**Background**

A hire company that equips cleaning crews for water utilities needs a remote-controlled tracked dredging robot. It clears silt from settling tanks, sewers and culverts, full or drawn down, so that nobody has to enter them. Crews lower it by hoist and run it from a shore station that they already own, often at night.

**Goals**

- Clear a strip at least 800 mm wide in one pass.
- Deliver 50 m³/h of slurry at 2.5 bar. Stones that get in must also get out.
- Carry 40 kg of silt at the front. The cutting edge must reach 80 mm below track level and 220 mm above it.
- Push into packed silt with 3.7 kN, and travel at 15 m/min between jobs.
- Stay put, with its load held up, when the supply is cut.
- Let a crew change the pump's wearing parts without taking the hull apart.

**Constraints**

- It passes level through an opening of 1.10 x 1.85 m and works under a 1.05 m roof.
- Mass without tether is at most 550 kg. Mean ground pressure is at most 20 kPa.
- It works down to 8 m, among sand, rope and weed. Electrics are to IP68.
- The station gives oil at 160 bar and 95 l/min, water at 10 bar, and 48 V DC at 4 A.
- Discharge is through a 4 inch cam and groove coupling to 90 mm hose.
- Volume is 60 a year. The maker is a steel fabricator. Its foundry pours no hard chromium iron, and its deburring tumbler takes only small pieces.

The designer's answer:

**Ten kilowatts at the bottom of a tank**

The pump sets the power. 50 m³/h at 2.5 bar is 3.5 kW in the water. A pump with passages wide enough for stones may reach 35 per cent, so I need about 10 kW at its shaft. The 48 V line gives 190 W, which is enough for valves and lamps. Everything that moves is therefore hydraulic.

A suction pump on shore would be easier to service. In a tank drawn down by 8 m, though, silty water of density 1.2 takes 0.94 bar just to lift, and the atmosphere has only one to give. The pump goes on the robot.

I stand it upright amidships, between two 5 mm hull walls 500 mm apart. A lying pump would need its own length again, about half a metre, to draw the rotor out. Upright, four bolts free the motor, shaft and impeller as one cartridge. Its 218 mm back plate passes between side boxes 230 mm apart, and the casing stays in the hull.

A 32 ml piston motor turns a 210 mm impeller at 2,230 rpm, which is 24.5 m/s at the rim. 10 kW at that speed is 43 N·m, or 56 N·m with slurry of density 1.3. The motor is rated at 70. The shaft is located by a 3207 bearing and floats in an NU 206. A silicon carbide face seal, an oil chamber and a second seal keep sand from the bearings.

A 9 mm bar across the 78.9 mm mouth leaves two gaps of 35 mm. The tightest clearance round the impeller is 39 mm, so what enters can leave, except long or flat pieces. Hard chromium iron is out, so impeller and volute are sand cast in 42CrMo4, machined soft, hardened and ground at their fits. The impeller runs 1 mm above a wear steel plate 20 mm thick.

**A suction line that has to hinge**

Silt enters a hood that rises and falls, while the pump stays in the hull. If the lift axis lay 100 mm above the suction hose, 35 degrees of lift would change the hose's path by 61 mm. I put the axis on the hose's own line, 149 mm above the ground. The hose then mainly bends. Behind it a flat duct, 100 mm wide and at least 55 mm high inside, runs under the pump.

The lip swings from 94 mm below the tracks to 255 mm above them. The worst lift case is fully lowered: 3.7 kN on the lip at a 243 mm lever is 900 N·m, 40 kg of silt adds at most 210, and I allow 590 for a hood of 150 kg. That makes 1,700 N·m. Two 25/16 cylinders pull 9.3 kN at 160 bar, and their shortest lever, also fully lowered, is 289 mm. That gives 2,680 N·m before losses.

Both cylinders sit right of centre, because the discharge riser takes the left. Their pull therefore twists the lift frame. I close the arms, cross tube and a folded deck into one box to carry it. Its stress under a pull 252 mm off centre is to be worked out. Each 20 mm pivot pin is held on both sides of its arm, across a gap of 60 mm. If one pin took push and cylinder pull, 13 kN, alone, it would bend to about 195 MPa at its grease bore; even annealed, 420 steel yields at about 345.

**Rope, weed and a narrow opening**

A normal screw has a central shaft for rope to wind on. Mine has none: a 60 x 30 x 4 tube stands 67 mm off the axis on two cranks, and carries four slanted blades and three paddles. The blades push silt toward the middle. Blades, paddles and lip are wear steel.

If silt of 5 kPa shears over half a cylinder of 106 mm radius and 888 mm length, the auger needs about 157 N·m. Its 160 ml motor is rated at 260 and stalls at 350. At stall, 3.3 kN in the middle of the beam bends it to about 82 MPa, and S355 yields at 355. Fatigue at its welds is still to be calculated.

A motor on the auger's axis inside the hood would take 150 mm of cutter and leave 738 mm. Outside, it would bring the robot to 1,080 mm before any coupling or bearing, which leaves too little in a 1,100 mm opening. So the motor sits behind the hood and drives through a 12B chain in an oil bath. At stall the chain pulls 6.8 kN, against a breaking load of about 29. Seven water jets and a nozzle loosen what the blades cannot.

**Tracks that work in mud**

The track's pitch radius is 117 mm. Half of 3.7 kN then needs 216 N·m, and each 315 ml motor is rated at 450, without a gearbox. At 23 rpm they travel 17 m/min. A 6205 in the outer plate shares the sprocket's load with the motor's bearings.

In reverse, a stalled motor's 5.8 kN pulls on both runs round the idler. The jack plate that takes this, 12 mm thick, reaches about 250 of its 355 MPa. There is no recoil spring, so a jammed stone loads the track directly. That keeps the frame short but stays open: the load must be calculated, and the yoke given a spring if plate or belt can't bear it.

**Keeping water out and hoses apart**

Two dry boxes, one on each side of the pump, hold the electronics and the solenoid valves. The hull wall supports each box floor near its middle, so the widest free strip is 160 mm. At 8 m its 3 mm sheet sees about 114 MPa, a third of its yield. Lids close metal to metal on O-ring cord. Wheels and sprocket journals run in oil behind cassette seals.

The oil hoses and one water hose of the tether end at a bar under the rear deck. Its couplings differ in size, gender or kind, so no hose there fits another's port. A second water hose feeds a pipe in the left rail, and the cable has a socket on the deck. Oil and water hoses to the hood arch over the lift axis and have slack for its travel.

**Making and putting together**

At 60 a year I want no press tools. Most pieces are laser-cut and folded S355 or S235, welded and painted. Edges of the large plates are dressed by hand. Box rims are faced after welding, and pivot bores are reamed in line. Only the volute, impeller and valve cowl have shapes that earn a casting pattern. Motors, cylinders, valves, bearings, seals, chain and tracks are bought.

The chassis and hood are welded first. The pump casing slides in from the front with its duct, and the cartridge drops in from above. The hood is pinned on, then come drives, wheels and tracks, then valves, lids and hoses.

**Against the brief**

- Strip: met, 888 mm. The tracks are 960 mm wide, so each overlaps uncut silt by 36 mm. In silt deeper than 66 mm the chain case, which stands about 65 mm outside the hood's right end, also ploughs uncut ground.
- Slurry, 50 m³/h at 2.5 bar: to be tested. Stones: met by the clearances for compact ones up to 35 mm; long or flat ones can still lodge. A finer grid would clog with weed; will the buyer accept lifting the cartridge to free them?
- Payload and lip travel: met, 40 kg, -94 and +255 mm.
- Push: met by torque, missed by grip. It needs a grip of about 0.8 of the dry weight, and buoyancy reduces that, so it is to be tested in silt. Under water it displaces about 130 litres, weighs 3.4 kN and needs 1.1; wet ground gives 0.5 to 0.7, and ballast to 550 kg can't close that. Will the buyer take less push?
- Travel: met, 17 m/min. While dredging, pump and auger take 91 of the 95 l/min, which leaves a creep of under 5 m/min.
- Holding: met for the hood, by a counterbalance valve: hood and silt, 800 N·m, put 48 bar on the cylinders, and it opens at 175. Missed for the tracks: they have only closed valves, and orbital motors leak, so on a slope the robot won't stay put. How fast it creeps is to be tested. The motors need spring-applied brakes before release, which the model lacks. Room for these is to be worked out, and so is an oil line to release them, since all ten hose ports of the manifold are taken.
- Pump service: met. Impeller, seal and wear plate come out from above, once the left box's lid, the lamps and the hoses over the pump are off. The wear plate's three bolts are undone from below, through holes in the belly. Rated trestles must carry the robot meanwhile, never the hoist. The volute slides out forward with its casing, after the hood is unpinned.
- Opening and roof: met by the robot itself, which is 1,653 mm long, 997 mm wide over the chain case and 929 mm high at the lamps. The discharge hose leaves upward from a coupling 708 mm high and has to turn within the 340 mm that remain under the roof, so that is to be tested with the crew's hose; a stiff one needs an elbow on the coupling. Hanging level isn't shown: the centre of mass has to lie behind the front sling eye, and the load on eye and deck holes must be settled before release.
- Mass: my budget is 420 kg, but the pieces add up nearer 480. Either meets 550, and it is to be weighed.
- Ground pressure: met. 520 kg loaded, on two strips of 180 x 840 mm, is a mean of 17 kPa.
- Depth of 8 m and IP68: to be tested under water. The cassette seals are rated at 1 bar.
- Sand, rope and weed: not shown. Rope can still wrap round the whole auger, and the pump's life in sand is unknown; both need trials.
- Supplies and discharge coupling: met for the coupling and for 48 V, where the electrics take 170 W of 192. Oil is in doubt: dredging at a creep takes all 95 l/min, and if the pump needs more than 2,230 rpm, its motor must be smaller. Eight 3 mm jets take about 100 l/min of water; can the station give that?

No axis has a position sensor and there is no camera, so the operator depends on the lamps and a view from the edge. Someone can fall from there at night, so the manual calls for a guard rail or a harness at the edge. In a full, murky tank neither lamps nor view show the robot, so steering there is missed: how the operator learns its place and heading is to be worked out. Balancing the impeller is a hand step outside the shop's normal route.

design.py (build123d, millimetres) builds the pieces and their assembly, and ends with product, the parts list, where each made piece names the folder of its shop programs. Its other words: bodies: what moves as one, the first standing still; joins: how the copies of a body hold; joints: a tree, each at 0 in the pose drawn; loops: pins that close a linkage; couples: gears, screws, belts and cables; rolls: how it runs on the floor; cables: drawn only; order: each copy with the way it comes from, and how far; show: about six seconds of the product at work; along: threaded on before the wire is fixed; digs: goes into the ground; yearly: how many are made in a year; spec: the ratings, loads, sizes and flows of such a product; drives: what moves each axis; tools: tool points with their payload. Part 1 of 5:

FILE: design.py
"""Remote-controlled tracked dredging robot: hydraulic crawler with a scoop hood, a bladed auger and an upright slurry pump."""

from math import atan2, cos, degrees, hypot, radians, sin, tan

from build123d import *

# The front is -y and the robot's left is +x. Side outlines are (y, z), and a third number rounds that corner.
SIDES = (1, -1)
X, Y, Z = Vector(1, 0, 0), Vector(0, 1, 0), Vector(0, 0, 1)
LOW = (Align.CENTER, Align.CENTER, Align.MIN)
HIGH = (Align.CENTER, Align.CENTER, Align.MAX)
G18, G14, G38, G12, G34, G4 = 9.7, 13.2, 16.7, 21, 26.4, 113  # ISO 228 pipe threads, outside diameters
PITCH = {3: 0.5, 4: 0.7, 5: 0.8, 6: 1, 8: 1.25, 10: 1.5, 12: 1.75, 20: 1.5, 22: 1.5, 25: 1.5, 36: 1.5, G18: 0.907, G14: 1.337, G38: 1.337, G12: 1.814, G34: 1.814, G4: 2.309}

# Tracks
TRACK_X, TRACK_W, LINK, LINKS, TEETH = 390, 180, 52.5, 46, 14
TRACK_IN, CARCASS, AXLE_Z = 104, 124, 138  # radii of the track round its wheels; the last is over the lugs
WHEELBASE = (LINKS - TEETH) * LINK / 2
SPROCKET_Y = 530
IDLER_Y = SPROCKET_Y - WHEELBASE
ROLLER_D, ROLLER_Y = 120, (-66, 95, 220, 381)
ROLLER_Z = AXLE_Z - TRACK_IN + ROLLER_D / 2
TREAD, HUB_HALF, SEAT_W, CLIP_W, CASSETTE_W = (26, 40), 61.5, 35, 49, 10  # from a wheel's middle plane; the last is the width of a cassette seal
ROLLER_WAIST, IDLER_WAIST = 56, 68
TIGHT = 0.01  # of a bearing ring on its seat
GAP, INNER_T, OUTER_T, FRAME_TOP = 138, 6, 6, 206  # the plates are welded on spacers 0.3 longer, and the axle bolts draw them in
INNER_X, OUTER_X = TRACK_X - GAP / 2 - INNER_T, TRACK_X + GAP / 2
LOBE_R, END_LOBE_R, CAP_T = 52, 68, 5
YOKE_DEPTH, YOKE_H, YOKE_T, JACK_Y, JACK_T, JACK_H, JACK_L = 110, 44, 5, -137, 12, 80, 90  # bar and plate bear twice the pull of a stalled motor
SPANNER_NOTCH = (26, 146)  # width and top
IDLER_TRAVEL = (-12, 32)  # forward to tension the track, back to take it off
SPROCKET_T, HUB_L, HUB_FLANGE, PILOT_D, HUB_BOLTS, STUB_L = 12, 53, 100, 46, 76, 62
HUB_X, HUB_SCREW = TRACK_X - SPROCKET_T / 2 - HUB_L, 22
MOTOR_SPIGOT, MOTOR_BOLTS, MOTOR_SHAFT, MOTOR_PORTS = 82.55, 106.4, 32, (-135, -175)  # SAE A four-bolt face
TRAVEL_BOLTS, MOTOR_FLANGE_T, MOTOR_LOBE_R = 147.6, 20, 88  # the travel motors' wheel flange is bolted from the hull's side
BOSS_D, BOSS_T, BOSS_SPIGOT, BOSS_L, BOSS_BOLTS, BOSS_SINK, BOSS_PLUG = 110, 15, 66, 33, 88, 8, (-12, -8)
BACKING_D, SEAL_SHIM = 52, 0.5  # the stubs' shoulder behind the case of the mud seal, and its running gap
BOSS_HOLE = BOSS_SPIGOT + 2  # a boss finds the motor's axis before its screws are tightened

# Chassis
HULL_X, HULL_T, HULL_Z, FLOOR_T = 250, 5, 110, 3
KEEL_W, KEEL_T, KEEL_DROP, KEEL_WALL = 108, 4, 57, 28  # section of keel and hose skid; their floors lie so far under the suction line's axis
KEEL_SLOPE, KEEL_TIP, INLET_AT, KEEL_END = 4, 20, 134, 360  # along the suction line, from the lift's axis
KEEL_SLOT = (KEEL_W + 8, 130)  # width and rear end of its slot in the hull's floor
INLET_TOP, ROOF_SLOPE = 54, 60  # the funnel from the round hose into the flat keel
PIVOT_Y, PIVOT_Z, PIVOT_D, PIVOT_LOBE_R = -240, 149, 20, 32  # on the line of the suction hose, which so only bends
PIVOT_BOSS_D, PIVOT_BOSS_L, PIVOT_HEAD_T, PIVOT_SCREWS = 45, 20, 6, 32
BEAM, CROSS_BEAM, STUB_BEAM = 60, (300, 160), (15, 160)
LEDGE, LEDGE_L, LEDGE_BOLTS = 50, 220, (220, 80)
DECK_W, DECK_Y, DECK_L, DECK_Z, DECK_H = 900, 520, 295, 585, 70
SHEET, BEND_R = 3, 3
TETHER_Y, TETHER_BAR = 740, (450, 50, 30)
TETHER_PORTS = ((-75, G12), (-25, G12), (60, G34), (130, G12), (200, G12), (320, G34))  # 30 or more of room for a hand beside the hull wall
STRAIN_EYE = (675, 445)  # ahead of the couplings, so that the pin of a 2 t shackle goes in from either side
SPOT_FACE, SPOT_DEPTH = {G12: 34, G34: 42}, 1  # ISO 1179-1 ports
TETHER_X, SOCKET, DECK_HOLE = 132, (415, 555), (380, 775)
DECK_RIB, DECK_RIB_Y, POST_T, DECK_POSTS = (520, 14, 5), 680, 6, ((430, 475), (-100, 550))

# Side boxes and valve cowl
BOX_Y, BOX_L, BOX_IN, BOX_OUT, BOX_Z, BOX_KNEE, BOX_TOP, END_T = 165, 560, 115, 415, 378, 485, 536, 6
BOX_FRONT, BOX_REAR = BOX_Y - BOX_L / 2, BOX_Y + BOX_L / 2
LID_W, RIM_PLATE, RIM_T, RIM_W, SCREW_EDGE, LID_T, LID_THREAD = 254, 15, 14, 25, 11, 5, 8.5
CORD, CORD_GROOVE = 3, (4, 2.3)  # O-ring cord of lids and manifold, and the width and depth of its groove
LID_X, LID_Z = BOX_IN + LID_W / 2, BOX_TOP + RIM_T
LID_TOP = LID_Z + LID_T
LID_RING = (LID_W - 2 * RIM_W + 12, BOX_L - 2 * RIM_W + 12, 14)  # middle line of the groove, inside the screws
SCREW_X, SCREW_Y = LID_W / 2 - SCREW_EDGE, BOX_L / 2 - SCREW_EDGE
SIDE_SCREWS = [(s * SCREW_X, k * SCREW_Y / 2) for s in SIDES for k in (-1, 0, 1)] + [(0, s * SCREW_Y) for s in SIDES]
CORNER_SCREWS = [(k * SCREW_X, s * SCREW_Y) for s in SIDES for k in SIDES]
BOX_SECTION = [(BOX_IN, BOX_TOP), (BOX_IN, BOX_Z), (BOX_OUT, BOX_Z), (BOX_OUT, BOX_KNEE), (365, BOX_TOP)]
LID_WING = (10, 190, 110)  # its inner edge, and where its slanted front meets that edge and the box
BRIDGE_T, BRIDGE_Z, BRIDGE_TOP, SLING_Z, SLING_HOLE = 10, 385, 578, 548, 22  # for the 16 mm pin of a 2 t shackle
JUNCTION, JUNCTION_REACH, TEE_X, CORNER_X, CORNER_PLATE = (50, 48, 40), 29, -60, -410, 5  # the two junctions of the jet water; their ports stand so far off their backs
JUNCTION_Z, JUNCTION_SCREWS, JUNCTION_DRILL = 560, 24, 26
THROTTLE_D, THROTTLE_L = 34, 120
RAIL_X, RAIL_Z, RAIL_KNEE, RAIL_TOP = 458, 385, 452, 481
GUARD_T, GUARD_LEAN, GUARD_TOP = 8, 15, 546
WATER_X, WATER_Z, WATER_D, WATER_BORE, WATER_L = 435, 438, 28, 19, 656  # the pipe in the left rail
GLAND_X, GLAND_Z = (140, 180, 220, 255), 500
TRAY_W, TRAY_L, TRAY_H = 180, 380, 25
TRAY_Z = BOX_Z + SHEET + TRAY_H
BOARD, BOARD_HOLES, BOARD_Y, STANDOFF = (100, 130, 2), (90, 120), 85, 10
CONVERTER_Y, CONVERTER_HOLES, PROBE_Y = -80, 86, -160
HEADERS = {"J1": (-28, -56), "J2": (43, -38), "J3": (0, 57), "J4": (43, 40), "J5": (43, 24), "J6": (28, -56)}  # middles of the board's keyed headers
MANIFOLD, MANIFOLD_BOLTS, VALVE_PITCH = (130, 250, 88), [(s * 48, k * 103) for s in SIDES for k in (-1, 0, 1)], 50
MANIFOLD_WINDOW, MANIFOLD_BOSS = (77, 4 * VALVE_PITCH + 5), LID_T + 2
MANIFOLD_RING = (MANIFOLD[0] - 13, MANIFOLD[1] - 13, 13)  # outside the screws, whose holes so stay dry
VALVE_SCREWS = [(-20.25, -15.5), (20.25, -16.25), (20.25, 16.25), (-20.25, 15.5)]  # ISO 4401 size 03
FRONT_PORTS = [(x, z) for z in (28, 72) for x in (-24, 24)]
REAR_PORTS = [(x, z) for z in (28, 72) for x in (-46, 0, 46)]
COWL_W, COWL_R, COWL_T, COWL_DRAFT, COWL_FOOT, COWL_FLANGE = 280, 45, 5, 3, 24, 8
COWL_X = -BOX_IN - COWL_W / 2
COWL_KNEE, COWL_TOP, COWL_SLOPE, COWL_TAIL, COWL_HIP = 668, 733, 19, 35, 40  # heights of the middles of its rounded edges, and the angles of its roof
COWL_WINDOWS = ((38, 68, 100), (-LID_X - COWL_X, 130, 100))  # middle, width and height, at the front and at the rear
COWL_EYE, COWL_EYE_L, COWL_RIB, COWL_VENT, COWL_BOLT = (-112, -42, 718), 32, (-62, 16, 150), (165, 22, 24), (-20, 640)
COWL_BRACKET, BRACKET_BOLTS = (-112, 10, 676), ((-32, 652), (-6, 652))  # front, rear and top
ANODE = (40, 12)

# Hood and lift
END_PLAY, PIN_PLAY = 1, 0.5  # of bushes and pins between welded plates
HOOD_W, HOOD_END_T, SHELL_T, SHELL_R = 900, 6, 4, 40
HOOD_IN = HOOD_W / 2 - HOOD_END_T
HOOD_BACK, HOOD_KNEE, HOOD_TOP = -552, 210, 308
LIP_Y, LIP_L, LIP_T, LIP_SLOPE, LIP_BEVEL, LIP_LAND = -806, 70, 8, 7, 10, 2
SUMP_W, SUMP_TO, SUMP_TOP = 128, 276, 142  # its length is along the floor from the lip
MOUTH_T, MOUTH_TOP, MOUTH_SLOPE = 6, 55, 10  # the mouth's axis points at the lift's
SKID_L, STAY_W, STAY_T, STAY_AT = 300, 36, 5, 215  # the skid ends under the lift's axis
AUGER_Y, AUGER_Z, AUGER_POSE = -675, 140, -15
CORE, CORE_WALL, CORE_AT, CORE_VENT, CORE_VENT_AT = (30, 60), 4, 67, 4, 20  # the beam stands off the axis, on two cranks, so that rope and weed have no shaft to wind on
CRANK_T, CRANK_R, CRANK_PILOT, CRANK_SQUARE, SQUARE_D = 12, 32, 30, 32, 42
BLADE_X, BLADE_T, BLADE_R, BLADE_ARC, BLADE_SLANT, BLADE_LEAD = (-265, -135, 212, 342), 5, 106, 115, 25, 55
PADDLE_W, PADDLE_T, PADDLE_TILT = 75, 5, 30
PADDLE_X, PADDLE_L, SHORT_PADDLE_X, SHORT_PADDLE_L = -140, 180, (-268, 250), 95
STUB_X = HOOD_W / 2 - BOSS_L - 8
CORE_FROM, CORE_TO = -418, STUB_X - CRANK_T  # sawn to suit the hood, for 0.5 of end float at most
CHAIN_PITCH, CHAIN_TEETH, CHAIN_LINKS, CHAIN_RISE = 19.05, 17, 40, 38  # ISO 606 12B-1
CHAIN_SPAN, CHAIN_R = (CHAIN_LINKS - CHAIN_TEETH) * CHAIN_PITCH / 2, CHAIN_PITCH / 2 / sin(radians(180 / CHAIN_TEETH))
CHAIN_CASE_R, CHAIN_WALL, CHAIN_FLOOR, CHAIN_DEPTH, CHAIN_SPIGOT_L = 74, 11, 19, 59, 10
CHAIN_CASE_SCREWS, CHAIN_PLUG = [(x, s * y) for x, y in ((-25, 50), (90, 30)) for s in SIDES], (110, 40)
PINION_Z, PINION_L, PINION_W, PINION_BORE, PINION_KEY = 21, 30, 11.1, 25, 28  # the keys have square ends, and bear over their whole length
PINION_KEYWAY = PINION_KEY + 8  # its outer round end lies beyond the shaft's end
AUGER_MOTOR_L, AUGER_FLANGE_T = 150, 17
BAR_Y, BAR_Z, BAR_D, BAR_BORE, BAR_FROM, BAR_TO = -690, 328, 30, 20, -455, 370
SLEEVE_D, SLEEVE_L, SLEEVE_X, NOZZLE_AT = 36, 115, 350, 65
JET_AIM = 22  # forward of plumb: the jets pass the auger and strike the silt at the lip
JET_X, JET_RISE, JET_REACH, JET_BLOCK_SIZE, JET_INLET_D = 152, 25, 30, (50, 60, 36), 14
FEED_X, FEED_RISE, FEED_BLOCK_SIZE = 16 - HOOD_IN, 50, (50, 40, 32)
BAR_BRACKET_X, BAR_HOOK_X, BAR_BRACKET_T, BAR_CLAMP_X, BAR_CLAMP_T = (-398, 322), (-190, 50), 12, -323, 20
WINDOWS, WINDOW_Z, WINDOW_R = ((-330, -205), (-185, -70), (70, 330)), (135, 262), 22
RIB_T, RIB_CLEAR, RIB_FOOT_Y, DIVIDER_X = 6, 97, -600, (112, 280)  # the ribs' edges stand 10 off the path of the auger's beam
LASHING_EYE, LASHING_BOSS, HOOK_RIB_X = (-520, 270, 14), 54, 216
SHELF_FRONT, SHELF_Z, SHELF_LIP, FRAME_DECK_Y = -570, 330, 38, -335
WEEP_X, WEEP_D = -125, 12  # drains the hood's floor
ARM_X, ARM_T, ARM_TOP, ARM_BOTTOM, BUSH_D = 260, 20, 286, 224, 25
BUSH_FLANGE = ARM_X - HULL_X - HULL_T - END_PLAY
TUBE_Y, TUBE_W, TUBE_H = -430, 80, 60
TUBE_TOP = ARM_BOTTOM + 1 + TUBE_H
STAND_W, STAND_Z, STAND_T, STAND_HOLES, POST = 130, 400, 6, [(-40, -15), (40, -15)], (30, 60)
RELIEF_X, LOCK_X, HOSE_GUARD_T, GUARD_BOLT = -243, 95, 5, (-485, 480)
GUARD_RIB, GUARD_RIB_AT = (145, 15), (-522, 372)
RAM_X, RAM_BASE, RAM_ANCHOR, RAM_PIN, LUG_T, LUG_GAP = (-135, -370), (-650, 352), (-140, 505), 12, 6, 13
HOOD_LUG_T, RAM_NECK, RAM_GUARD = 12, 80, (42, 26, 256)  # the guard's diameter, and its ends from the rod's eye
RAM_CLOSED, RAM_STROKE, RAM_GLAND, RAM_PORTS = 385, 200, 336, (285, 318)
RAM_FLOOR = RAM_GLAND - 50 - RAM_STROKE
RAM_L = hypot(RAM_ANCHOR[0] - RAM_BASE[0], RAM_ANCHOR[1] - RAM_BASE[1])
RAM_WAY = Vector(0, RAM_ANCHOR[0] - RAM_BASE[0], RAM_ANCHOR[1] - RAM_BASE[1]).normalized()
LIFT_RANGE = (-10, 25)
PIPE_D, PIPE_BORE, ELBOW_R, SPIGOT_L, BEAD_D, CUFF_L = 88.9, 78.9, 76, 70, 92, 60  # 3 inch pipe, for hose of 89 mm (3 1/2 inch) bore

# Pump; heights are from the floor
PUMP_Y, PUMP_TURN, BASE_T, BASE_FRONT = 70, 15, 8, 144
VOLUTE_Z, VOLUTE_H, VOLUTE_R, VOLUTE_BORE, VOLUTE_BOLTS = 180, 116, 140, 214, (140, 202)
VOLUTE_MID, VOLUTE_TOP = VOLUTE_Z + VOLUTE_H / 2, VOLUTE_Z + VOLUTE_H
CASE_SPIGOT = VOLUTE_BORE - 0.1  # in the volute's ground bores
CHAMBER_R, CHAMBER_OFF, THROAT_D, CASING_T, OUTLET_L = 152, 8, 64, 10, 218  # 39 mm round the impeller at the least
THROAT_X = CHAMBER_OFF + CHAMBER_R - THROAT_D / 2
FLANGE_D, FLANGE_H, FLANGE_T, FLANGE_BOLTS = 134, 106, 10, (98, 58)
GASKET_SHEET, GASKET_T = 2.5, 2  # free, and squeezed by its screws
VOLUTE_EARS, EAR_H = ((-168, 0), (68, 165), (0, -176)), 16  # for clamping and slinging
WEAR_T, WEAR_BOLTS, LEAD_IN = 20, 180, 2.5
CASE_RING, FOOT_RING, HEAD_RING = (209, 3, 4), (69, 2, 2.65), (105, 3, 4)  # O-rings: inside diameter, cord, groove width
CASE_RING_Z, RING_LAND = (15, -6), 5  # in wear plate and back plate; from each end of the column
IMPELLER_D, VANES, VANE_H, SHROUD_T, IMPELLER_HUB, IMPELLER_CAP = 210, 3, 50, 10, (37, 74), 6
IMPELLER_BORE, IMPELLER_KEYWAY = 25, (8.1, 15.9)  # DIN 6885, wide enough to take its key after the quench
IMPELLER_Z = VOLUTE_Z + WEAR_T + 1
SHAFT_Z, SEAL_Z = IMPELLER_Z + IMPELLER_HUB[0] + 1, IMPELLER_Z + IMPELLER_HUB[1]
SEAL_HEAD, SEAL_L = 26.5, 34  # working lengths of a 30 mm rubber bellows seal
BACK_D, BACK_W, BACK_T = 274, 218, 14  # its flats pass between the boxes
DOME_D, DOME_H, VENT_X = 152, 6.5, 68  # the room round the seal, vented at its top
OIL_Z, OIL_H, OIL_PLUG_Z = VOLUTE_TOP + BACK_T, 32, 17
COLUMN_D, COLUMN_H, COLUMN_BOLTS, SPIGOT_H = 110, 175, (92, 84), 10
COLUMN_Z = OIL_Z + OIL_H
LOWER_Z, UPPER_Z, UPPER_W, COUPLING_Z, KEY_L = COLUMN_Z + SPIGOT_H, 410, 16, 437, 32
COUPLING_D, COUPLING_HUB, COUPLING_GAP, COUPLING_SCREW = 65, 35, 20, 12  # jaw coupling size 28
SHAFT_TOP, COUPLING_ROOM = COUPLING_Z + COUPLING_HUB, COUPLING_D + 3
ADAPTER_Z, ADAPTER_D, ADAPTER_T, ADAPTER_WEB = COLUMN_Z + COLUMN_H, 190, 25, 6
PUMP_MOTOR_Z, PUMP_MOTOR_H, SAE_B_SPIGOT, SAE_B_BOLTS = ADAPTER_Z + ADAPTER_T, 196, 101.6, 146  # SAE B two-bolt face
PUMP_PORTS = [(-28, 92, 163), (28, 92, 163), (0, 92, 108)]  # pressure, return, case drain
RISER_D, RISER_WALL, RISER_H, RISER_NECK, ADAPTER_H = 140, 5, 116, 26, 54
RISER_FOOT, RISER_ROUND, RISER_STUB, RISER_CAP = 52, 30, 6, 10
RISER_Z, RISER_L = VOLUTE_MID + ELBOW_R, OUTLET_L + GASKET_T + FLANGE_T + ELBOW_R

# Mast and lamps
FOOT, FOOT_T, FOOT_BOLTS = 150, 12, 100
FOOT_Z = PUMP_MOTOR_Z + PUMP_MOTOR_H
MAST_Y, MAST_D, MAST_H, LAMP_BAR_T = 112, 40, 76, 8
LAMP_BAR_Z, APRON_H = FOOT_Z + FOOT_T + MAST_H, 54
LAMP_X, LAMP_AIM, LAMP_REACH, LAMP_RISE, LAMP_D, LAMP_L, LAMP_SCREWS, BRACKET_T = 128, 17, 36, 34, 122, 62, 30, 4


def outline(*corners):
    """A flat face through the corners; (u, v, r) is rounded."""
    with BuildSketch() as sketch:
        with BuildLine():
            Polyline(*[c[:2] for c in corners], close=True)
        make_face()
        for u, v, r in (c for c in corners if len(c) == 3):
            fillet(sketch.vertices().sort_by_distance((u, v, 0))[0], r)
    face = sketch.face()
    return face if face.normal_at().Z > 0 else -face


def beside(line, t):
    """The polyline that runs t to the left of line."""
    points = [Vector(p) for p in line]
    normals = [Z.cross(b - a).normalized() for a, b in zip(points, points[1:])]
    pairs = zip(normals[:1] + normals, normals + normals[-1:])
    return [tuple(p + (m + n) * (t / (1 + m.dot(n))))[:2] for p, (m, n) in zip(points, pairs)]


def strip(line, t, r):
    """The section of a bent sheet, t thick to the left of line, with the inside radius r."""
    other, near, far = beside(line, t), [], []
    for k in range(1, len(line) - 1):
        left = (Vector(line[k]) - Vector(line[k - 1])).cross(Vector(line[k + 1]) - Vector(line[k])).Z > 0
        near.append((*line[k], r + t * left))
        far.append((*other[k], r + t * (not left)))
    return outline(line[0], *near, line[-1], other[-1], *far[::-1], other[0])


def section(*corners):
    """Half the section of a round piece, from corners (diameter, z); (diameter, z, c) is chamfered."""
    points, cut = [Vector(c[0] / 2, c[1]) for c in corners], []
    for k, (c, p) in enumerate(zip(corners, points)):
        ends = (points[k - 1], points[(k + 1) % len(points)])
        cut += [p + (q - p).normalized() * c[2] for q in ends] if len(c) == 3 else [p]
    return Plane.XZ * outline(*[(p.X, p.Y) for p in cut])


def turned(*corners):
    with BuildPart() as piece:
        revolve(section(*corners), Axis.Z)
    return piece.part


def ring(d, count, start=0):
    """Points on a bolt circle."""
    return [(d / 2 * cos(radians(start + k * 360 / count)), d / 2 * sin(radians(start + k * 360 / count))) for k in range(count)]


def grid(w, h):
    return [(a * w / 2, b * h / 2) for a in SIDES for b in SIDES]


def bore(d, depth, at, way=-Z):
    """A hole from the point at along way, to be subtracted."""
    return Solid.make_cylinder(d / 2, depth, Plane(at, z_dir=way))


def tapped(d, depth, at, way=-Z):
    """A blind thread with its deeper core hole and the drill's point, to be subtracted."""
    core, floor = round(d - PITCH[d] + 0.01, 1), depth + 3 * PITCH[d]
    with BuildPart() as hole:
        revolve(section((0, 0), (d, 0), (d, depth), (core, depth), (core, floor), (0, floor + 0.3 * core)), Axis.Z)
    return Plane(at, z_dir=way) * hole.part


def slope(z):
    """The point (y, z) on the outside of the hood's upper back, which leans 45 degrees."""
    return HOOD_BACK - (z - HOOD_KNEE), z


def lean(z):
    """How far a corner guard stands off the box's end at the height z."""
    return (GUARD_TOP - z) * tan(radians(GUARD_LEAN))


# ---------------------------------------------------------------- chassis

BASE_BOLTS = grid(*[2 * a for a in LEDGE_BOLTS])


def make_hull_wall():  # its horn is welded to the box's front, which brings it the sling's load
    front = PIVOT_Y - PIVOT_LOBE_R
    with BuildPart() as wall:
        with BuildSketch():
            add(outline((front, HULL_Z, 35), (450, HULL_Z, 10), (450, 215, 30), (590, 290, 40), (790, 530, 20), (790, DECK_Z - SHEET), (DECK_Y + 8, DECK_Z - SHEET),
                        (DECK_Y + SHEET, DECK_Z - 8), (DECK_Y + SHEET, 470, 30), (470, BOX_Z, 20), (BOX_FRONT, BOX_Z),
                        (BOX_FRONT, 440), (BOX_FRONT - 10, 440), (-138, 290, 30), (front, 250, 30)))
            with Locations((-62, 328)):
                Circle(30, mode=Mode.SUBTRACT)
            with Locations((115, 290), (345, 290)):  # wash-out holes
                SlotOverall(160, 110, mode=Mode.SUBTRACT)
            with Locations((580, 410)):
                Circle(55, mode=Mode.SUBTRACT)
            with Locations(STRAIN_EYE):  # takes the shackle of the tether's strain rope
                Circle(16, mode=Mode.SUBTRACT)
            with Locations((PIVOT_Y, PIVOT_Z)):
                Circle(PIVOT_D / 2, mode=Mode.SUBTRACT)
            with Locations(CROSS_BEAM):
                RectangleRounded(BEAM + 0.4, BEAM + 0.4, 6, mode=Mode.SUBTRACT)
            with Locations((TETHER_Y, DECK_Z - SHEET)):
                Rectangle(TETHER_BAR[1] + 2, 2 * TETHER_BAR[2] + 2, mode=Mode.SUBTRACT)
        extrude(amount=HULL_T)
    return wall.part


def make_hull_floor():  # its nose rides up on the silt
    with BuildPart() as floor:
        extrude(Plane.YZ * strip([(PIVOT_Y + 35, HULL_Z + 30), (PIVOT_Y + 85, HULL_Z), (440, HULL_Z), (440, 260)], FLOOR_T, FLOOR_T), HULL_X, both=True)
        with Locations((0, KEEL_SLOT[1], HULL_Z)):  # the keel slides in here with the pump
            Box(KEEL_SLOT[0], 400, 100, align=(Align.CENTER, Align.MAX, Align.CENTER), mode=Mode.SUBTRACT)
        with Locations(*[(x, y, HULL_Z) for x in (-150, 0, 150) for y in (-90, 120, 240, 375) if x or y > KEEL_SLOT[1]]):  # drains
            Cylinder(42, FLOOR_T, align=LOW, mode=Mode.SUBTRACT)
        with Locations(*[(x, PUMP_Y + y, HULL_Z) for x, y in ring(WEAR_BOLTS, 3, 90) + BASE_BOLTS]):  # a socket reaches the bolts of wear plate and pump base
            Cylinder(12, FLOOR_T, align=LOW, mode=Mode.SUBTRACT)
    return floor.part


KEEL = Pos(0, PIVOT_Y, PIVOT_Z) * Rot(KEEL_SLOPE, 0, 0)
KEEL_IN, KEEL_FOOT = KEEL_W - 2 * KEEL_T, -KEEL_DROP - KEEL_T
KEEL_RIM = KEEL_FOOT + KEEL_WALL
BASE_EDGE = tuple((KEEL.inverse() * Pos(0, PUMP_Y - BASE_FRONT, VOLUTE_Z - BASE_T)).position)[1:]
KEEL_TAIL = (KEEL_END, BASE_EDGE[1] - (KEEL_END - BASE_EDGE[0]) * tan(radians(KEEL_SLOPE)))
ROOF = KEEL * Pos(0, INLET_AT + MOUTH_T, INLET_TOP - 2) * Rot(-ROOF_SLOPE, 0, 0)
ROOF_L = (PUMP_Y - BASE_FRONT - (ROOF * Pos(0, 0, KEEL_T)).position.Y) / cos(radians(ROOF_SLOPE - KEEL_SLOPE))


def trough(*side):
    """A channel under the suction line, which runs along y; side is its outline."""
    w = KEEL_W / 2
    with BuildPart() as channel:
        extrude(Plane.XZ * strip([(-w, INLET_TOP), (-w, KEEL_FOOT), (w, KEEL_FOOT), (w, INLET_TOP)], KEEL_T, KEEL_T), KEEL_END, both=True)
        extrude(Plane.YZ * outline(*side), w, both=True, mode=Mode.INTERSECT)
    return channel.part


def make_keel():  # the pump's flat suction duct, 100 x 55 inside; its nose shields the cuff, and its floor runs out flush with the belly
    return trough((KEEL_TIP, KEEL_FOOT), (KEEL_END, KEEL_FOOT), KEEL_TAIL, BASE_EDGE, (BASE_EDGE[0], 24), (INLET_AT + 14, INLET_TOP), (INLET_AT, INLET_TOP), (INLET_AT, KEEL_RIM, 20), (KEEL_TIP, KEEL_RIM, 6))


def keel_section(top):
    """The inside of the keel, up to the height top above the suction line."""
    w = KEEL_IN / 2
    return outline((-w, -KEEL_DROP, KEEL_T), (w, -KEEL_DROP, KEEL_T), (w, top), (-w, top))


def make_inlet_plate():
    with BuildPart() as plate:
        with BuildSketch():
            add(keel_section(INLET_TOP))
            Circle(PIPE_BORE / 2, mode=Mode.SUBTRACT)
        extrude(amount=MOUTH_T)
    return plate.part


def make_inlet_roof():  # closes the keel between the inlet plate and the pump's base
    with BuildPart() as roof:
        Box(KEEL_IN, ROOF_L, KEEL_T, align=(Align.CENTER, Align.MIN, Align.MIN))
    return roof.part


def make_keel_end():
    with BuildPart() as end:
        extrude(keel_section(KEEL_TAIL[1]), KEEL_T)
    return end.part


def make_pivot_boss():  # reamed in line with hull wall and inner plate
    with BuildPart() as boss:
        revolve(section((PIVOT_D, 0), (PIVOT_BOSS_D, 0), (PIVOT_BOSS_D, PIVOT_BOSS_L, 1), (PIVOT_D, PIVOT_BOSS_L)), Axis.Z)
        add([tapped(6, 12, (*p, PIVOT_BOSS_L)) for p in ring(PIVOT_SCREWS, 2)], mode=Mode.SUBTRACT)
    return boss.part


def box_tube(w, h, wall, length):
    with BuildPart() as tube:
        with BuildSketch():
            RectangleRounded(w, h, 2 * wall)
            RectangleRounded(w - 2 * wall, h - 2 * wall, wall, mode=Mode.SUBTRACT)
        extrude(amount=length)
    return tube.part


def make_cross_beam():
    return box_tube(BEAM, BEAM, 3, 2 * OUTER_X)


def make_stub_beam():
    return box_tube(BEAM, BEAM, 3, OUTER_X - HULL_X - HULL_T)


def make_ledge():  # carries the pump
    with BuildPart() as ledge:
        extrude(outline((0, 0), (LEDGE, 0), (LEDGE, 8), (8, 8), (8, LEDGE), (0, LEDGE)), LEDGE_L / 2, both=True)
        add([bore(9, 8, (HULL_X - LEDGE_BOLTS[0], 0, s * LEDGE_BOLTS[1]), Y) for s in SIDES], mode=Mode.SUBTRACT)
    return ledge.part


def make_deck():
    w, l, r = DECK_W / 2, DECK_L, BEND_R + SHEET
    with BuildPart() as deck:
        extrude(Plane.YZ * strip([(l, -DECK_H), (l, 0), (0, 0), (0, -DECK_H)], SHEET, BEND_R), w - r - 1, both=True)
        extrude(Plane.XZ.offset(-l / 2) * strip([(w, -DECK_H), (w, 0), (-w, 0), (-w, -DECK_H)], SHEET, BEND_R), l / 2 - r - 1, both=True)
        holes = [(SPOT_FACE[d] + 6, x, TETHER_Y) for x, d in TETHER_PORTS] + [(25.5, *SOCKET)] + [(10, x, DECK_RIB_Y + 15) for x in (360, 400)]
        holes += [(36, s * DECK_HOLE[0], DECK_HOLE[1]) for s in SIDES]  # the rear legs of the sling
        add([bore(d, SHEET, (x, y - DECK_Y, 0)) for d, x, y in holes], mode=Mode.SUBTRACT)
    return deck.part


def make_deck_rib():
    with BuildPart() as rib:
        length, h, t = DECK_RIB
        extrude(outline((-length / 2, 0), (length / 2, 0), (length / 2, h, 8), (-length / 2, h, 8)), t)
    return rib.part


def make_deck_post():  # the tether's hoses and its cable are tied off to its eye
    with BuildPart() as post:
        extrude(outline((0, 0), (0, 100, 4), (-14, 100, 4), (-32, 70, 20), (-32, 0, 6)), POST_T)
        add(bore(14, POST_T, (-16, 16, POST_T)), mode=Mode.SUBTRACT)
    return post.part


def make_tether_bar():  # bulkhead for the tether's couplings, spot-faced on both sides for their sealing rings
    with BuildPart() as bar:
        Box(*TETHER_BAR, align=HIGH)
        for x, d in TETHER_PORTS:
            add(bore(d, TETHER_BAR[2], (x - TETHER_X, 0, 0)), mode=Mode.SUBTRACT)
            add([bore(SPOT_FACE[d], SPOT_DEPTH, (x - TETHER_X, 0, z), way) for z, way in ((0, -Z), (-TETHER_BAR[2], Z))], mode=Mode.SUBTRACT)
    return bar.part


# ---------------------------------------------------------------- track units


def track_plate():
    """The outline of both plates of a track frame, with the idler's slot and the rollers' bolt holes."""
    with BuildSketch() as sketch:
        add(outline((SPROCKET_Y, FRAME_TOP), (-300, FRAME_TOP, 70), (-354, 140, 70), (-345, 44, 50), (-215, 44, 45), (-190, 124, 10), (-100, 124), (-100, 108), (445, 108), (458, 165, 5), (470, 108), (SPROCKET_Y, 108)))
        with Locations(*[(y, ROLLER_Z) for y in ROLLER_Y]):
            Circle(LOBE_R)
            Circle(5.5, mode=Mode.SUBTRACT)
        with Locations((SPROCKET_Y, AXLE_Z)):
            Circle(END_LOBE_R)
        with Locations((IDLER_Y + sum(IDLER_TRAVEL) / 2, AXLE_Z)):
            SlotCenterToCenter(IDLER_TRAVEL[1] - IDLER_TRAVEL[0], 11, mode=Mode.SUBTRACT)
    return sketch.sketch


def make_outer_plate():
    with BuildPart() as plate:
        with BuildSketch():
            add(track_plate())
            for y, z, length, width, angle in ((-283, 84, 40, 16, -50), (-232, 102, 48, 20, -55), (-218, 158, 52, 8, 48)):  # mud slots
                with Locations((y, z)):
                    SlotOverall(length, width, rotation=angle, mode=Mode.SUBTRACT)
            with Locations((JACK_Y - SPANNER_NOTCH[0] / 2, SPANNER_NOTCH[1])):  # a spanner swings 35 degrees on the jack nut
                RectangleRounded(SPANNER_NOTCH[0], 60, 6, align=(Align.CENTER, Align.MAX), mode=Mode.SUBTRACT)
            with Locations((-25, 155), (388, 138), (20, 172), (278, 165)):  # the last two vent the beams
                Circle(4, mode=Mode.SUBTRACT)
            with Locations((SPROCKET_Y, AXLE_Z)):
                Circle(BOSS_HOLE / 2, mode=Mode.SUBTRACT)
                with Locations(*ring(BOSS_BOLTS, 4, 45)):
                    Circle(4.5, mode=Mode.SUBTRACT)
        extrude(amount=OUTER_T)
    return plate.part


def make_inner_plate():
    with BuildPart() as plate:
        with BuildSketch():
            add(track_plate())
            with Locations((PIVOT_Y, PIVOT_Z)):
                Circle(PIVOT_D / 2, mode=Mode.SUBTRACT)
            with Locations((157, 160), (395, 165)):  # mud falls out
                SlotOverall(90, 40, mode=Mode.SUBTRACT)
            with Locations(CROSS_BEAM, STUB_BEAM):
                RectangleRounded(BEAM + 0.4, BEAM + 0.4, 6, mode=Mode.SUBTRACT)
            with Locations((SPROCKET_Y, AXLE_Z)):
                Circle(MOTOR_LOBE_R)
                Circle(MOTOR_SPIGOT / 2 + 0.1, mode=Mode.SUBTRACT)
                with Locations(*ring(TRAVEL_BOLTS, 4, 45)):
                    Circle(5.5, mode=Mode.SUBTRACT)
        extrude(amount=INNER_T)
    return plate.part


def make_top_plate():
    with BuildPart() as plate:
        with BuildSketch():
            with Locations((0, 150)):
                Rectangle(GAP, 480)
                with GridLocations(0, 150, 1, 3):  # mud from the upper run falls through
                    RectangleRounded(GAP - 40, 110, 20, mode=Mode.SUBTRACT)
        extrude(amount=-SHEET)
    return plate.part


def make_jack_plate():
    with BuildPart() as plate:
        with BuildSketch():
            with Locations((0, JACK_H / 2 - 18)):  # clears the first roller
                Rectangle(GAP, JACK_H)
            Circle(6.5, mode=Mode.SUBTRACT)
        extrude(amount=JACK_T)
    return plate.part


def make_yoke_bar():
    with BuildPart() as bar:
        with BuildSketch():
            Rectangle(GAP - 2, JACK_H)
            Circle(6, mode=Mode.SUBTRACT)
        extrude(amount=JACK_T)
    return bar.part


def make_yoke_leg():  # the track pulls the axle into its open slot
    with BuildPart() as leg:
        with BuildSketch():
            add(outline((-20, -YOKE_H / 2, 4), (YOKE_DEPTH, -YOKE_H / 2), (YOKE_DEPTH, YOKE_H / 2), (-20, YOKE_H / 2, 4)))
            with Locations((-20.2, 0)):
                SlotCenterToCenter(40, 20.4, mode=Mode.SUBTRACT)
        extrude(amount=YOKE_T)
    return leg.part


def wheel_bore():
    """Seats for two 6204 bearings and their seals, from the +z end to the -z end."""
    half = [(47 - TIGHT, HUB_HALF, 0.8), (47 - TIGHT, SEAT_W), (40, SEAT_W)]
    return half + [(c[0], -c[1], *c[2:]) for c in half[::-1]]


def make_roller():  # filled with oil through an Rp1/8 hole in its waist
    half = [(58, HUB_HALF, 1), (58, TREAD[1]), (ROLLER_D, TREAD[1], 2), (ROLLER_D, TREAD[0]), (ROLLER_WAIST, TREAD[0])]
    with BuildPart() as roller:
        revolve(section(*[(c[0], -c[1], *c[2:]) for c in half], *half[::-1], *wheel_bore()), Axis.Z)
        add(bore(G18, ROLLER_WAIST / 2, (0, 0, 0), -Y), mode=Mode.SUBTRACT)
    return roller.part


def make_idler_hub():  # filled with oil through an Rp1/8 hole in its waist
    half = [(62, HUB_HALF, 1), (62, TREAD[0]), (IDLER_WAIST, TREAD[0])]
    with BuildPart() as hub:
        revolve(section(*[(c[0], -c[1], *c[2:]) for c in half], *half[::-1], *wheel_bore()), Axis.Z)
        add(bore(G18, IDLER_WAIST / 2, (0, 0, 0), -Y), mode=Mode.SUBTRACT)
    return hub.part


def make_idler_disc():
    with BuildPart() as disc:
        with BuildSketch():
            Circle(TRACK_IN)
            Circle(31.1, mode=Mode.SUBTRACT)
            with PolarLocations(67, 6):
                Circle(23, mode=Mode.SUBTRACT)
        extrude(amount=10)
    return disc.part


def make_wheel_axle():  # DIN 471 grooves behind both bearings
    end, d = GAP / 2, 20 + TIGHT
    half = [(25, SEAT_W), (d, SEAT_W), (d, CLIP_W), (19, CLIP_W), (19, CLIP_W + 1.3), (20, CLIP_W + 1.3), (20, end, 1), (0, end)]
    with BuildPart() as axle:
        revolve(section(*[(c[0], -c[1], *c[2:]) for c in half[::-1]], *half), Axis.Z)
        add([tapped(10, 20, (0, 0, s * end), -s * Z) for s in SIDES], mode=Mode.SUBTRACT)
    return axle.part


def make_axle_cap():
    with BuildPart() as cap:
        revolve(section((11, 0), (64, 0), (64, 9, 2), (40, 9), (36, CAP_T), (11, CAP_T)), Axis.Z)
    return cap.part


def make_sprocket():
    with BuildPart() as sprocket:
        with BuildSketch():
            Circle(TRACK_IN - 0.2)
            tooth = outline((95, -14), (TRACK_IN, -13), (122, -6, 4), (122, 6, 4), (TRACK_IN, 13), (95, 14))
            with PolarLocations(0, TEETH, 90):
                add(tooth)
            Circle(PILOT_D / 2 + 0.1, mode=Mode.SUBTRACT)
            with Locations(*ring(HUB_BOLTS, 4)):
                Circle(5.5, mode=Mode.SUBTRACT)
            with PolarLocations(74, 7, 90):
                Circle(16, mode=Mode.SUBTRACT)
        extrude(amount=SPROCKET_T)
    return sprocket.part


def make_drive_hub():  # for a 32 mm motor shaft with a DIN 6885 key 10 x 8
    flange, end = HUB_L - 12, HUB_L + 4
    with BuildPart() as hub:
        revolve(section((MOTOR_SHAFT, 0, 1), (54, 0, 1), (54, flange), (HUB_FLANGE, flange, 1), (HUB_FLANGE, HUB_L, 1), (PILOT_D, HUB_L), (PILOT_D, end, 0.8), (MOTOR_SHAFT, end)), Axis.Z)
        Box(19.3, 10, end, align=(Align.MIN, Align.CENTER, Align.MIN), mode=Mode.SUBTRACT)
        add([bore(10, 12, (*p, HUB_L)) for p in ring(HUB_BOLTS, 4)], mode=Mode.SUBTRACT)
        add(bore(8, 27, (0, 0, HUB_SCREW), X), mode=Mode.SUBTRACT)  # set screw on the key
    return hub.part


def journal(foot, end):
    """The corners of a stub from its flange's face up: the seal's shoulders and seat, and the seat of a 6205 bearing.
    The wide shoulder backs the seal's case, over a forked shim, while the boss is drawn on; the shim then comes out sideways."""
    neck = end - 15
    shoulder = neck - 1 - CASSETTE_W
    backing = [(BACKING_D, foot), (BACKING_D, shoulder - SEAL_SHIM), (BACKING_D - 6, shoulder - SEAL_SHIM), (BACKING_D - 6, shoulder)]
    return [*backing, (32, shoulder), (32, neck, 0.5), (25 + TIGHT, neck), (25 + TIGHT, end, 1), (0, end)]


def make_stub_axle():
    with BuildPart() as stub:
        revolve(section((0, -4), (PILOT_D, -4, 0.8), (PILOT_D, 0), (HUB_FLANGE, 0, 1), (HUB_FLANGE, 10, 1), *journal(10, STUB_L)), Axis.Z)
        add([bore(11, 10, (*p, 10)) for p in ring(HUB_BOLTS, 4)], mode=Mode.SUBTRACT)
    return stub.part


BOSS_SEAT = CASSETTE_W + 16 - BOSS_L


def make_bearing_boss():  # slides over a 6205 bearing and its cassette seal, and is filled with oil; z = 0 is the plate's outer face
    with BuildPart() as boss:
        revolve(section((0, BOSS_T), (BOSS_D, BOSS_T, 2), (BOSS_D, 0), (BOSS_SPIGOT, 0), (BOSS_SPIGOT, -BOSS_L, 1), (52 + TIGHT, -BOSS_L, 0.8), (52 + TIGHT, BOSS_SEAT),
                        (44, BOSS_SEAT), (44, BOSS_SEAT + 4), (0, BOSS_SEAT + 4)), Axis.Z)
        with Locations(*[(*p, BOSS_T) for p in ring(BOSS_BOLTS, 4, 45)]):
            CounterBoreHole(4.5, 7, BOSS_SINK, BOSS_T)
        add(bore(G18, BOSS_T - BOSS_SEAT, (*BOSS_PLUG, BOSS_T)), mode=Mode.SUBTRACT)
    return boss.part


# ---------------------------------------------------------------- side boxes and cowl


def make_box_shell():
    with BuildPart() as shell:
        extrude(Plane.XZ * strip(BOX_SECTION, SHEET, BEND_R), BOX_L / 2 - END_T, both=True)
    return shell.part


def box_end(glands):
    with BuildPart() as end:
        extrude(outline(BOX_SECTION[0], *[(*c, BEND_R + SHEET) for c in BOX_SECTION[1:-1]], BOX_SECTION[-1]), END_T)
        add([bore(20.4, END_T, (x, GLAND_Z, END_T)) for x in glands], mode=Mode.SUBTRACT)
    return end.part


def make_box_front():
    return box_end([])


def make_control_box_back():  # four M20 glands
    return box_end(GLAND_X)


def make_valve_box_back():  # one M20 gland
    return box_end(GLAND_X[:1])


LID, LID_SCREWS, RIM_OPENING = (LID_W, BOX_L), SIDE_SCREWS + CORNER_SCREWS, (LID_W - 2 * RIM_W, BOX_L - 2 * RIM_W)


def lid_plate(size, t, opening, *holes):
    """holes are (diameter, points)."""
    with BuildPart() as plate:
        with BuildSketch():
            RectangleRounded(*size, 5)
            if opening:
                RectangleRounded(*opening, 8, mode=Mode.SUBTRACT)
            for d, points in holes:
                with Locations(*points):
                    Circle(d / 2, mode=Mode.SUBTRACT)
        extrude(amount=t)
    return plate.part


def cord_groove(line, z):
    """The groove for an O-ring cord on the middle line (width, length, corner radius), from z upward, to be subtracted."""
    (w, l, r), (width, depth) = line, CORD_GROOVE
    with BuildPart() as groove:
        with BuildSketch(Plane.XY.offset(z)):
            RectangleRounded(w + width, l + width, r + width / 2)
            RectangleRounded(w - width, l - width, r - width / 2, mode=Mode.SUBTRACT)
        extrude(amount=depth)
    return groove.part


def make_box_rim():  # faced and grooved after welding; the lid is screwed down metal to metal, into blind threads
    with BuildPart() as rim:
        add(lid_plate(LID, RIM_T, RIM_OPENING))
        add(cord_groove(LID_RING, RIM_T - CORD_GROOVE[1]), mode=Mode.SUBTRACT)
        add([tapped(6, LID_THREAD, (*p, RIM_T)) for p in LID_SCREWS], mode=Mode.SUBTRACT)
    return rim.part


def make_control_lid():  # its wing covers the hoses behind the pump
    edge, start, root = LID_WING[0] - LID_X, LID_WING[1] - BOX_Y, LID_WING[2] - BOX_Y
    w, l = LID_W / 2, BOX_L / 2
    with BuildPart() as lid:
        with BuildSketch():
            add(outline((w, -l, 5), (w, l, 5), (edge, l, 5), (edge, start, 10), (-w, root, 20), (-w, -l, 5)))
            with Locations(*LID_SCREWS):
                Circle(3.3, mode=Mode.SUBTRACT)
        extrude(amount=LID_T)
    return lid.part


def make_valve_lid():
    return lid_plate(LID, LID_T, MANIFOLD_WINDOW, (6.6, LID_SCREWS), (6.6, MANIFOLD_BOLTS))


def make_rail():
    long, short = BOX_L / 2 + lean(RAIL_Z + 6), BOX_L / 2 + lean(RAIL_TOP)
    side = [(long, RAIL_Z - 1), (long, RAIL_Z + 7), (short, RAIL_KNEE - 5), (short, RAIL_TOP + 1)]
    with BuildPart() as rail:
        extrude(Plane.XZ * strip([(BOX_OUT, RAIL_Z), (RAIL_X, RAIL_Z), (RAIL_X, RAIL_KNEE), (BOX_OUT + 1.7, RAIL_TOP)], SHEET, BEND_R), long + 1, both=True)
        extrude(Plane.YZ * outline(*side, *[(-y, z) for y, z in side[::-1]]), RAIL_X + 1, mode=Mode.INTERSECT)
    return rail.part


def corner_guard(inner_x):
    top = (GUARD_TOP - RAIL_Z) / cos(radians(GUARD_LEAN))
    with BuildPart() as guard:
        extrude(outline((inner_x, 0, 3), (RAIL_X, 0, 3), (RAIL_X, 72, 10), (425, 112), *([(372, top, 10), (inner_x, top, 3)] if inner_x < 372 else [(inner_x, 140, 3)])), GUARD_T)
    return guard.part


def make_corner_guard():
    tilt = radians(GUARD_LEAN)
    with BuildPart() as guard:
        add(corner_guard(280))
        with BuildSketch():  # the water pipe passes aslant
            with Locations((WATER_X, (WATER_Z - RAIL_Z - GUARD_T / 2 * sin(tilt)) / cos(tilt))):
                SlotOverall(WATER_D + 3.5, WATER_D + 0.3, rotation=90)
        extrude(amount=GUARD_T, mode=Mode.SUBTRACT)
    return guard.part


def make_water_pipe():  # G1/2 at both ends
    with BuildPart() as pipe:
        with BuildSketch():
            Circle(WATER_D / 2)
            Circle(WATER_BORE / 2, mode=Mode.SUBTRACT)
        extrude(amount=WATER_L / 2, both=True)
        add([bore(G12, 15, (0, 0, s * WATER_L / 2), -s * Z) for s in SIDES], mode=Mode.SUBTRACT)
    return pipe.part


def make_narrow_guard():  # clears the right lift cylinder
    return corner_guard(400)


def make_box_lug():  # takes a tag line or a lashing
    with BuildPart() as lug:
        extrude(Plane.XZ * strip([(430, 474.7), (430, 530), (374.9, 530)], 4, 4), 37, both=True)
        add(bore(20, 4, (399, 0, 530)), mode=Mode.SUBTRACT)
    return lug.part


def make_lifting_bridge():  # makes one beam of the two box fronts, and carries the water's tee; its eye takes the front leg of the sling
    with BuildPart() as bridge:
        with BuildSketch():
            add(outline((BOX_IN, BRIDGE_Z), (BOX_IN, 475), (55, 475, 20), (28, BRIDGE_TOP, 26), (-95, BRIDGE_TOP, 10), (-95, 520, 10), (-BOX_IN, 520), (-BOX_IN, BRIDGE_Z)))
            with Locations((0, SLING_Z)):
                Circle(SLING_HOLE / 2, mode=Mode.SUBTRACT)
            with Locations((-35, 460)):
                Circle(40, mode=Mode.SUBTRACT)
            with Locations(*[(TEE_X + x, JUNCTION_Z) for x, _ in ring(JUNCTION_SCREWS, 2)]):
                Circle(3.3, mode=Mode.SUBTRACT)
        extrude(amount=BRIDGE_T)
    return bridge.part


def junction_ports(*ways):
    """The G1/2 ports of a junction block whose back is at y = 0, as tapped holes; ways point out of it."""
    return [(G12, 14, tuple(Vector(0, -JUNCTION_REACH, 0) + way * (JUNCTION[0 if way.X else 2] / 2)), -way) for way in ways]


TEE_PORTS, CORNER_PORTS = junction_ports(Z, X, -X), junction_ports(Z, X)

def junction(threads):
    with BuildPart() as block:
        Box(*JUNCTION, align=(Align.CENTER, Align.MAX, Align.CENTER))
        for d, depth, at, way in threads:
            add(Plane(at, z_dir=way) * turned((0, 0), (d, 0), (d, depth), (19, depth), (19, JUNCTION_DRILL), (0, JUNCTION_DRILL + 5.7)), mode=Mode.SUBTRACT)
        add([tapped(6, 12, (*p, 0), -Y) for p in ring(JUNCTION_SCREWS, 2)], mode=Mode.SUBTRACT)
    return block.part


def make_water_tee():  # shares the jet water between the middle of the bar and its right end
    return junction(TEE_PORTS)


def make_water_corner():  # carries the throttle, and takes the pull of the front hose
    return junction(CORNER_PORTS)


def make_corner_plate():
    w, top = JUNCTION[0] / 2, JUNCTION_Z + JUNCTION[2] / 2
    with BuildPart() as plate:
        with BuildSketch():
            add(outline((3 - BOX_OUT, 465, 4), (CORNER_X + w, 465, 4), (CORNER_X + w, top, 4), (CORNER_X - w, top, 4), (CORNER_X - w, 535, 10), (3 - BOX_OUT, 500, 10)))
            with Locations(*[(CORNER_X + x, JUNCTION_Z) for x, _ in ring(JUNCTION_SCREWS, 2)]):
                Circle(3.3, mode=Mode.SUBTRACT)
        extrude(amount=CORNER_PLATE)
    return plate.part


def make_anchor_lug():
    reach = BOX_FRONT - RAM_ANCHOR[0]
    with BuildPart() as lug:
        with BuildSketch():
            add(outline((reach, -45), (reach, 24), (-16, 16, 14), (-16, -16, 14)))
            Circle(RAM_PIN / 2 + 0.1, mode=Mode.SUBTRACT)
        extrude(amount=LUG_T)
    return lug.part


def make_tray():
    w = TRAY_W / 2
    holes = [(x, BOARD_Y + y) for x, y in grid(*BOARD_HOLES)] + [(s * CONVERTER_HOLES / 2, CONVERTER_Y) for s in SIDES] + [(0, PROBE_Y)]
    with BuildPart() as tray:
        extrude(Plane.XZ * strip([(w, -TRAY_H), (w, 0), (-w, 0), (-w, -TRAY_H)], SHEET, BEND_R), TRAY_L / 2, both=True)
        add([bore(3, SHEET, (*p, 0)) for p in holes], mode=Mode.SUBTRACT)
        add(bore(110, SHEET, (0, BOARD_Y, 0)), mode=Mode.SUBTRACT)  # lets air under the board
    return tray.part


def make_driver_board():
    with BuildPart() as board:
        with BuildSketch():
            Rectangle(*BOARD[:2])
            with Locations(*grid(*BOARD_HOLES)):
                Circle(1.6, mode=Mode.SUBTRACT)
        extrude(amount=BOARD[2])
    return board.part


def cowl_core():
    """The outlines from the side and from the front on which the middles of the cowl's rounded edges lie."""
    low, draft, rise = LID_TOP - COWL_R, tan(radians(COWL_DRAFT)), COWL_TOP - COWL_KNEE

    def wall(half, z):
        return half - COWL_R - (z - LID_TOP) * draft

    foot, knee = [wall(BOX_L / 2 - COWL_FOOT, z) for z in (low, COWL_KNEE)]
    ridges = [knee - rise / tan(radians(angle)) for angle in (COWL_SLOPE, COWL_TAIL)]
    along = [(-foot, low), (-knee, COWL_KNEE), (-ridges[0], COWL_TOP), (ridges[1], COWL_TOP), (knee, COWL_KNEE), (foot, low)]
    foot, hip, top = [wall(COWL_W / 2, z) for z in (low, COWL_KNEE - 10, COWL_TOP)]
    return [(BOX_Y + y, z) for y, z in along], [(-foot, low), (-top, COWL_TOP), (hip - (rise + 10) / tan(radians(COWL_HIP)), COWL_TOP), (hip, COWL_KNEE - 10), (foot, low)]


COWL_SIDE, COWL_FRONT = cowl_core()
COWL_SCREWS = [(x - LID_X - COWL_X, BOX_Y + y) for x, y in CORNER_SCREWS]
COWL_FACE = Pos(0, *COWL_SIDE[1]) * Rot(COWL_SLOPE, 0, 0) * Pos(0, 0, COWL_R)
COWL_AIR = Pos(COWL_FRONT[3][0], COWL_VENT[0], COWL_FRONT[3][1]) * Rot(0, COWL_HIP, 0) * Pos(-2 * COWL_VENT[1], 0, COWL_R)


def on_cowl(s, y, z):
    """A place on the cowl's left (1) or right (-1) wall, with z pointing out of it."""
    return Pos(s * COWL_FRONT[-1][0], y, COWL_FRONT[-1][1]) * Rot(0, -s * COWL_DRAFT, 0) * Plane((s * COWL_R, 0, z - COWL_FRONT[-1][1]), s * Y, s * X).location


def cowl_dome(r):
    with BuildPart() as dome:
        extrude(Plane.YZ * outline(*COWL_SIDE), COWL_W, both=True)
        extrude(Plane.XZ * outline(*COWL_FRONT), BOX_L, both=True, mode=Mode.INTERSECT)
        offset(amount=r)
        split(bisect_by=Plane.XY.offset(LID_TOP))
    return dome.part


def cowl_windows(more=0):
    """The sand cores of the windows, which are open below, so that the cowl lifts off over the hoses; more lengthens them."""
    cores = []
    for s, (x, w, h) in zip((-1, 1), COWL_WINDOWS):
        inner, outer, lean = BOX_L / 2 - COWL_FOOT - 25, BOX_L / 2 + 6 + more, h * tan(radians(COWL_DRAFT))
        with BuildPart() as core:
            extrude(Plane.XZ * outline((x - w / 2, LID_TOP), (x + w / 2, LID_TOP), (x + w / 2 - lean, LID_TOP + h, 10), (x - w / 2 + lean, LID_TOP + h, 10)), BOX_L, both=True)
            extrude(Plane.YZ * outline(*[(BOX_Y + s * y, LID_TOP + z) for y, z in ((inner, 0), (outer, 0), (outer - lean, h), (inner + lean, h))]), COWL_W, both=True, mode=Mode.INTERSECT)
        cores.append(core.part)
    return cores


def cowl_body():
    """The outside of the casting."""
    with BuildPart() as body:
        add(cowl_dome(COWL_R))
        with BuildSketch(Plane.XY.offset(LID_TOP)):
            with Locations(*[(0, BOX_Y + s * (BOX_L / 2 - COWL_FOOT)) for s in SIDES]):
                RectangleRounded(COWL_W, 2 * COWL_FOOT, 5)
        extrude(amount=COWL_FLANGE, taper=COWL_DRAFT)
        add(Pos(COWL_EYE) * turned((0, -44), (36, -44), (32, 0), (0, 0)))
        with BuildSketch(Plane(COWL_FACE * Pos(COWL_RIB[0], COWL_RIB[2] / 2 + 8, 0))):
            SlotOverall(COWL_RIB[2], COWL_RIB[1], rotation=90)
        extrude(amount=4, taper=35)
    return body.part


def cowl_hollow():
    with BuildPart() as hollow:
        add(cowl_dome(COWL_R - COWL_T))
        add(Pos(COWL_EYE) * turned((0, -COWL_EYE_L), (22, -COWL_EYE_L), (26, -2), (0, -2)), mode=Mode.SUBTRACT)
    return hollow.part


def make_cowl():
    with BuildPart() as cowl:
        add(cowl_body())
        add([cowl_hollow(), *cowl_windows()], mode=Mode.SUBTRACT)
        add([bore(6.6, COWL_FLANGE, (*p, LID_TOP), Z) for p in COWL_SCREWS], mode=Mode.SUBTRACT)
        add([wall * bore(9, COWL_T, (0, 0, 0)) for wall in (on_cowl(1, *COWL_BOLT), *[on_cowl(-1, *p) for p in BRACKET_BOLTS])], mode=Mode.SUBTRACT)
        add(COWL_AIR * bore(COWL_VENT[2], COWL_T, (0, 0, 0)), mode=Mode.SUBTRACT)  # lets the air out as the robot goes under
        add(bore(12, COWL_EYE_L, COWL_EYE), mode=Mode.SUBTRACT)
    return cowl.part
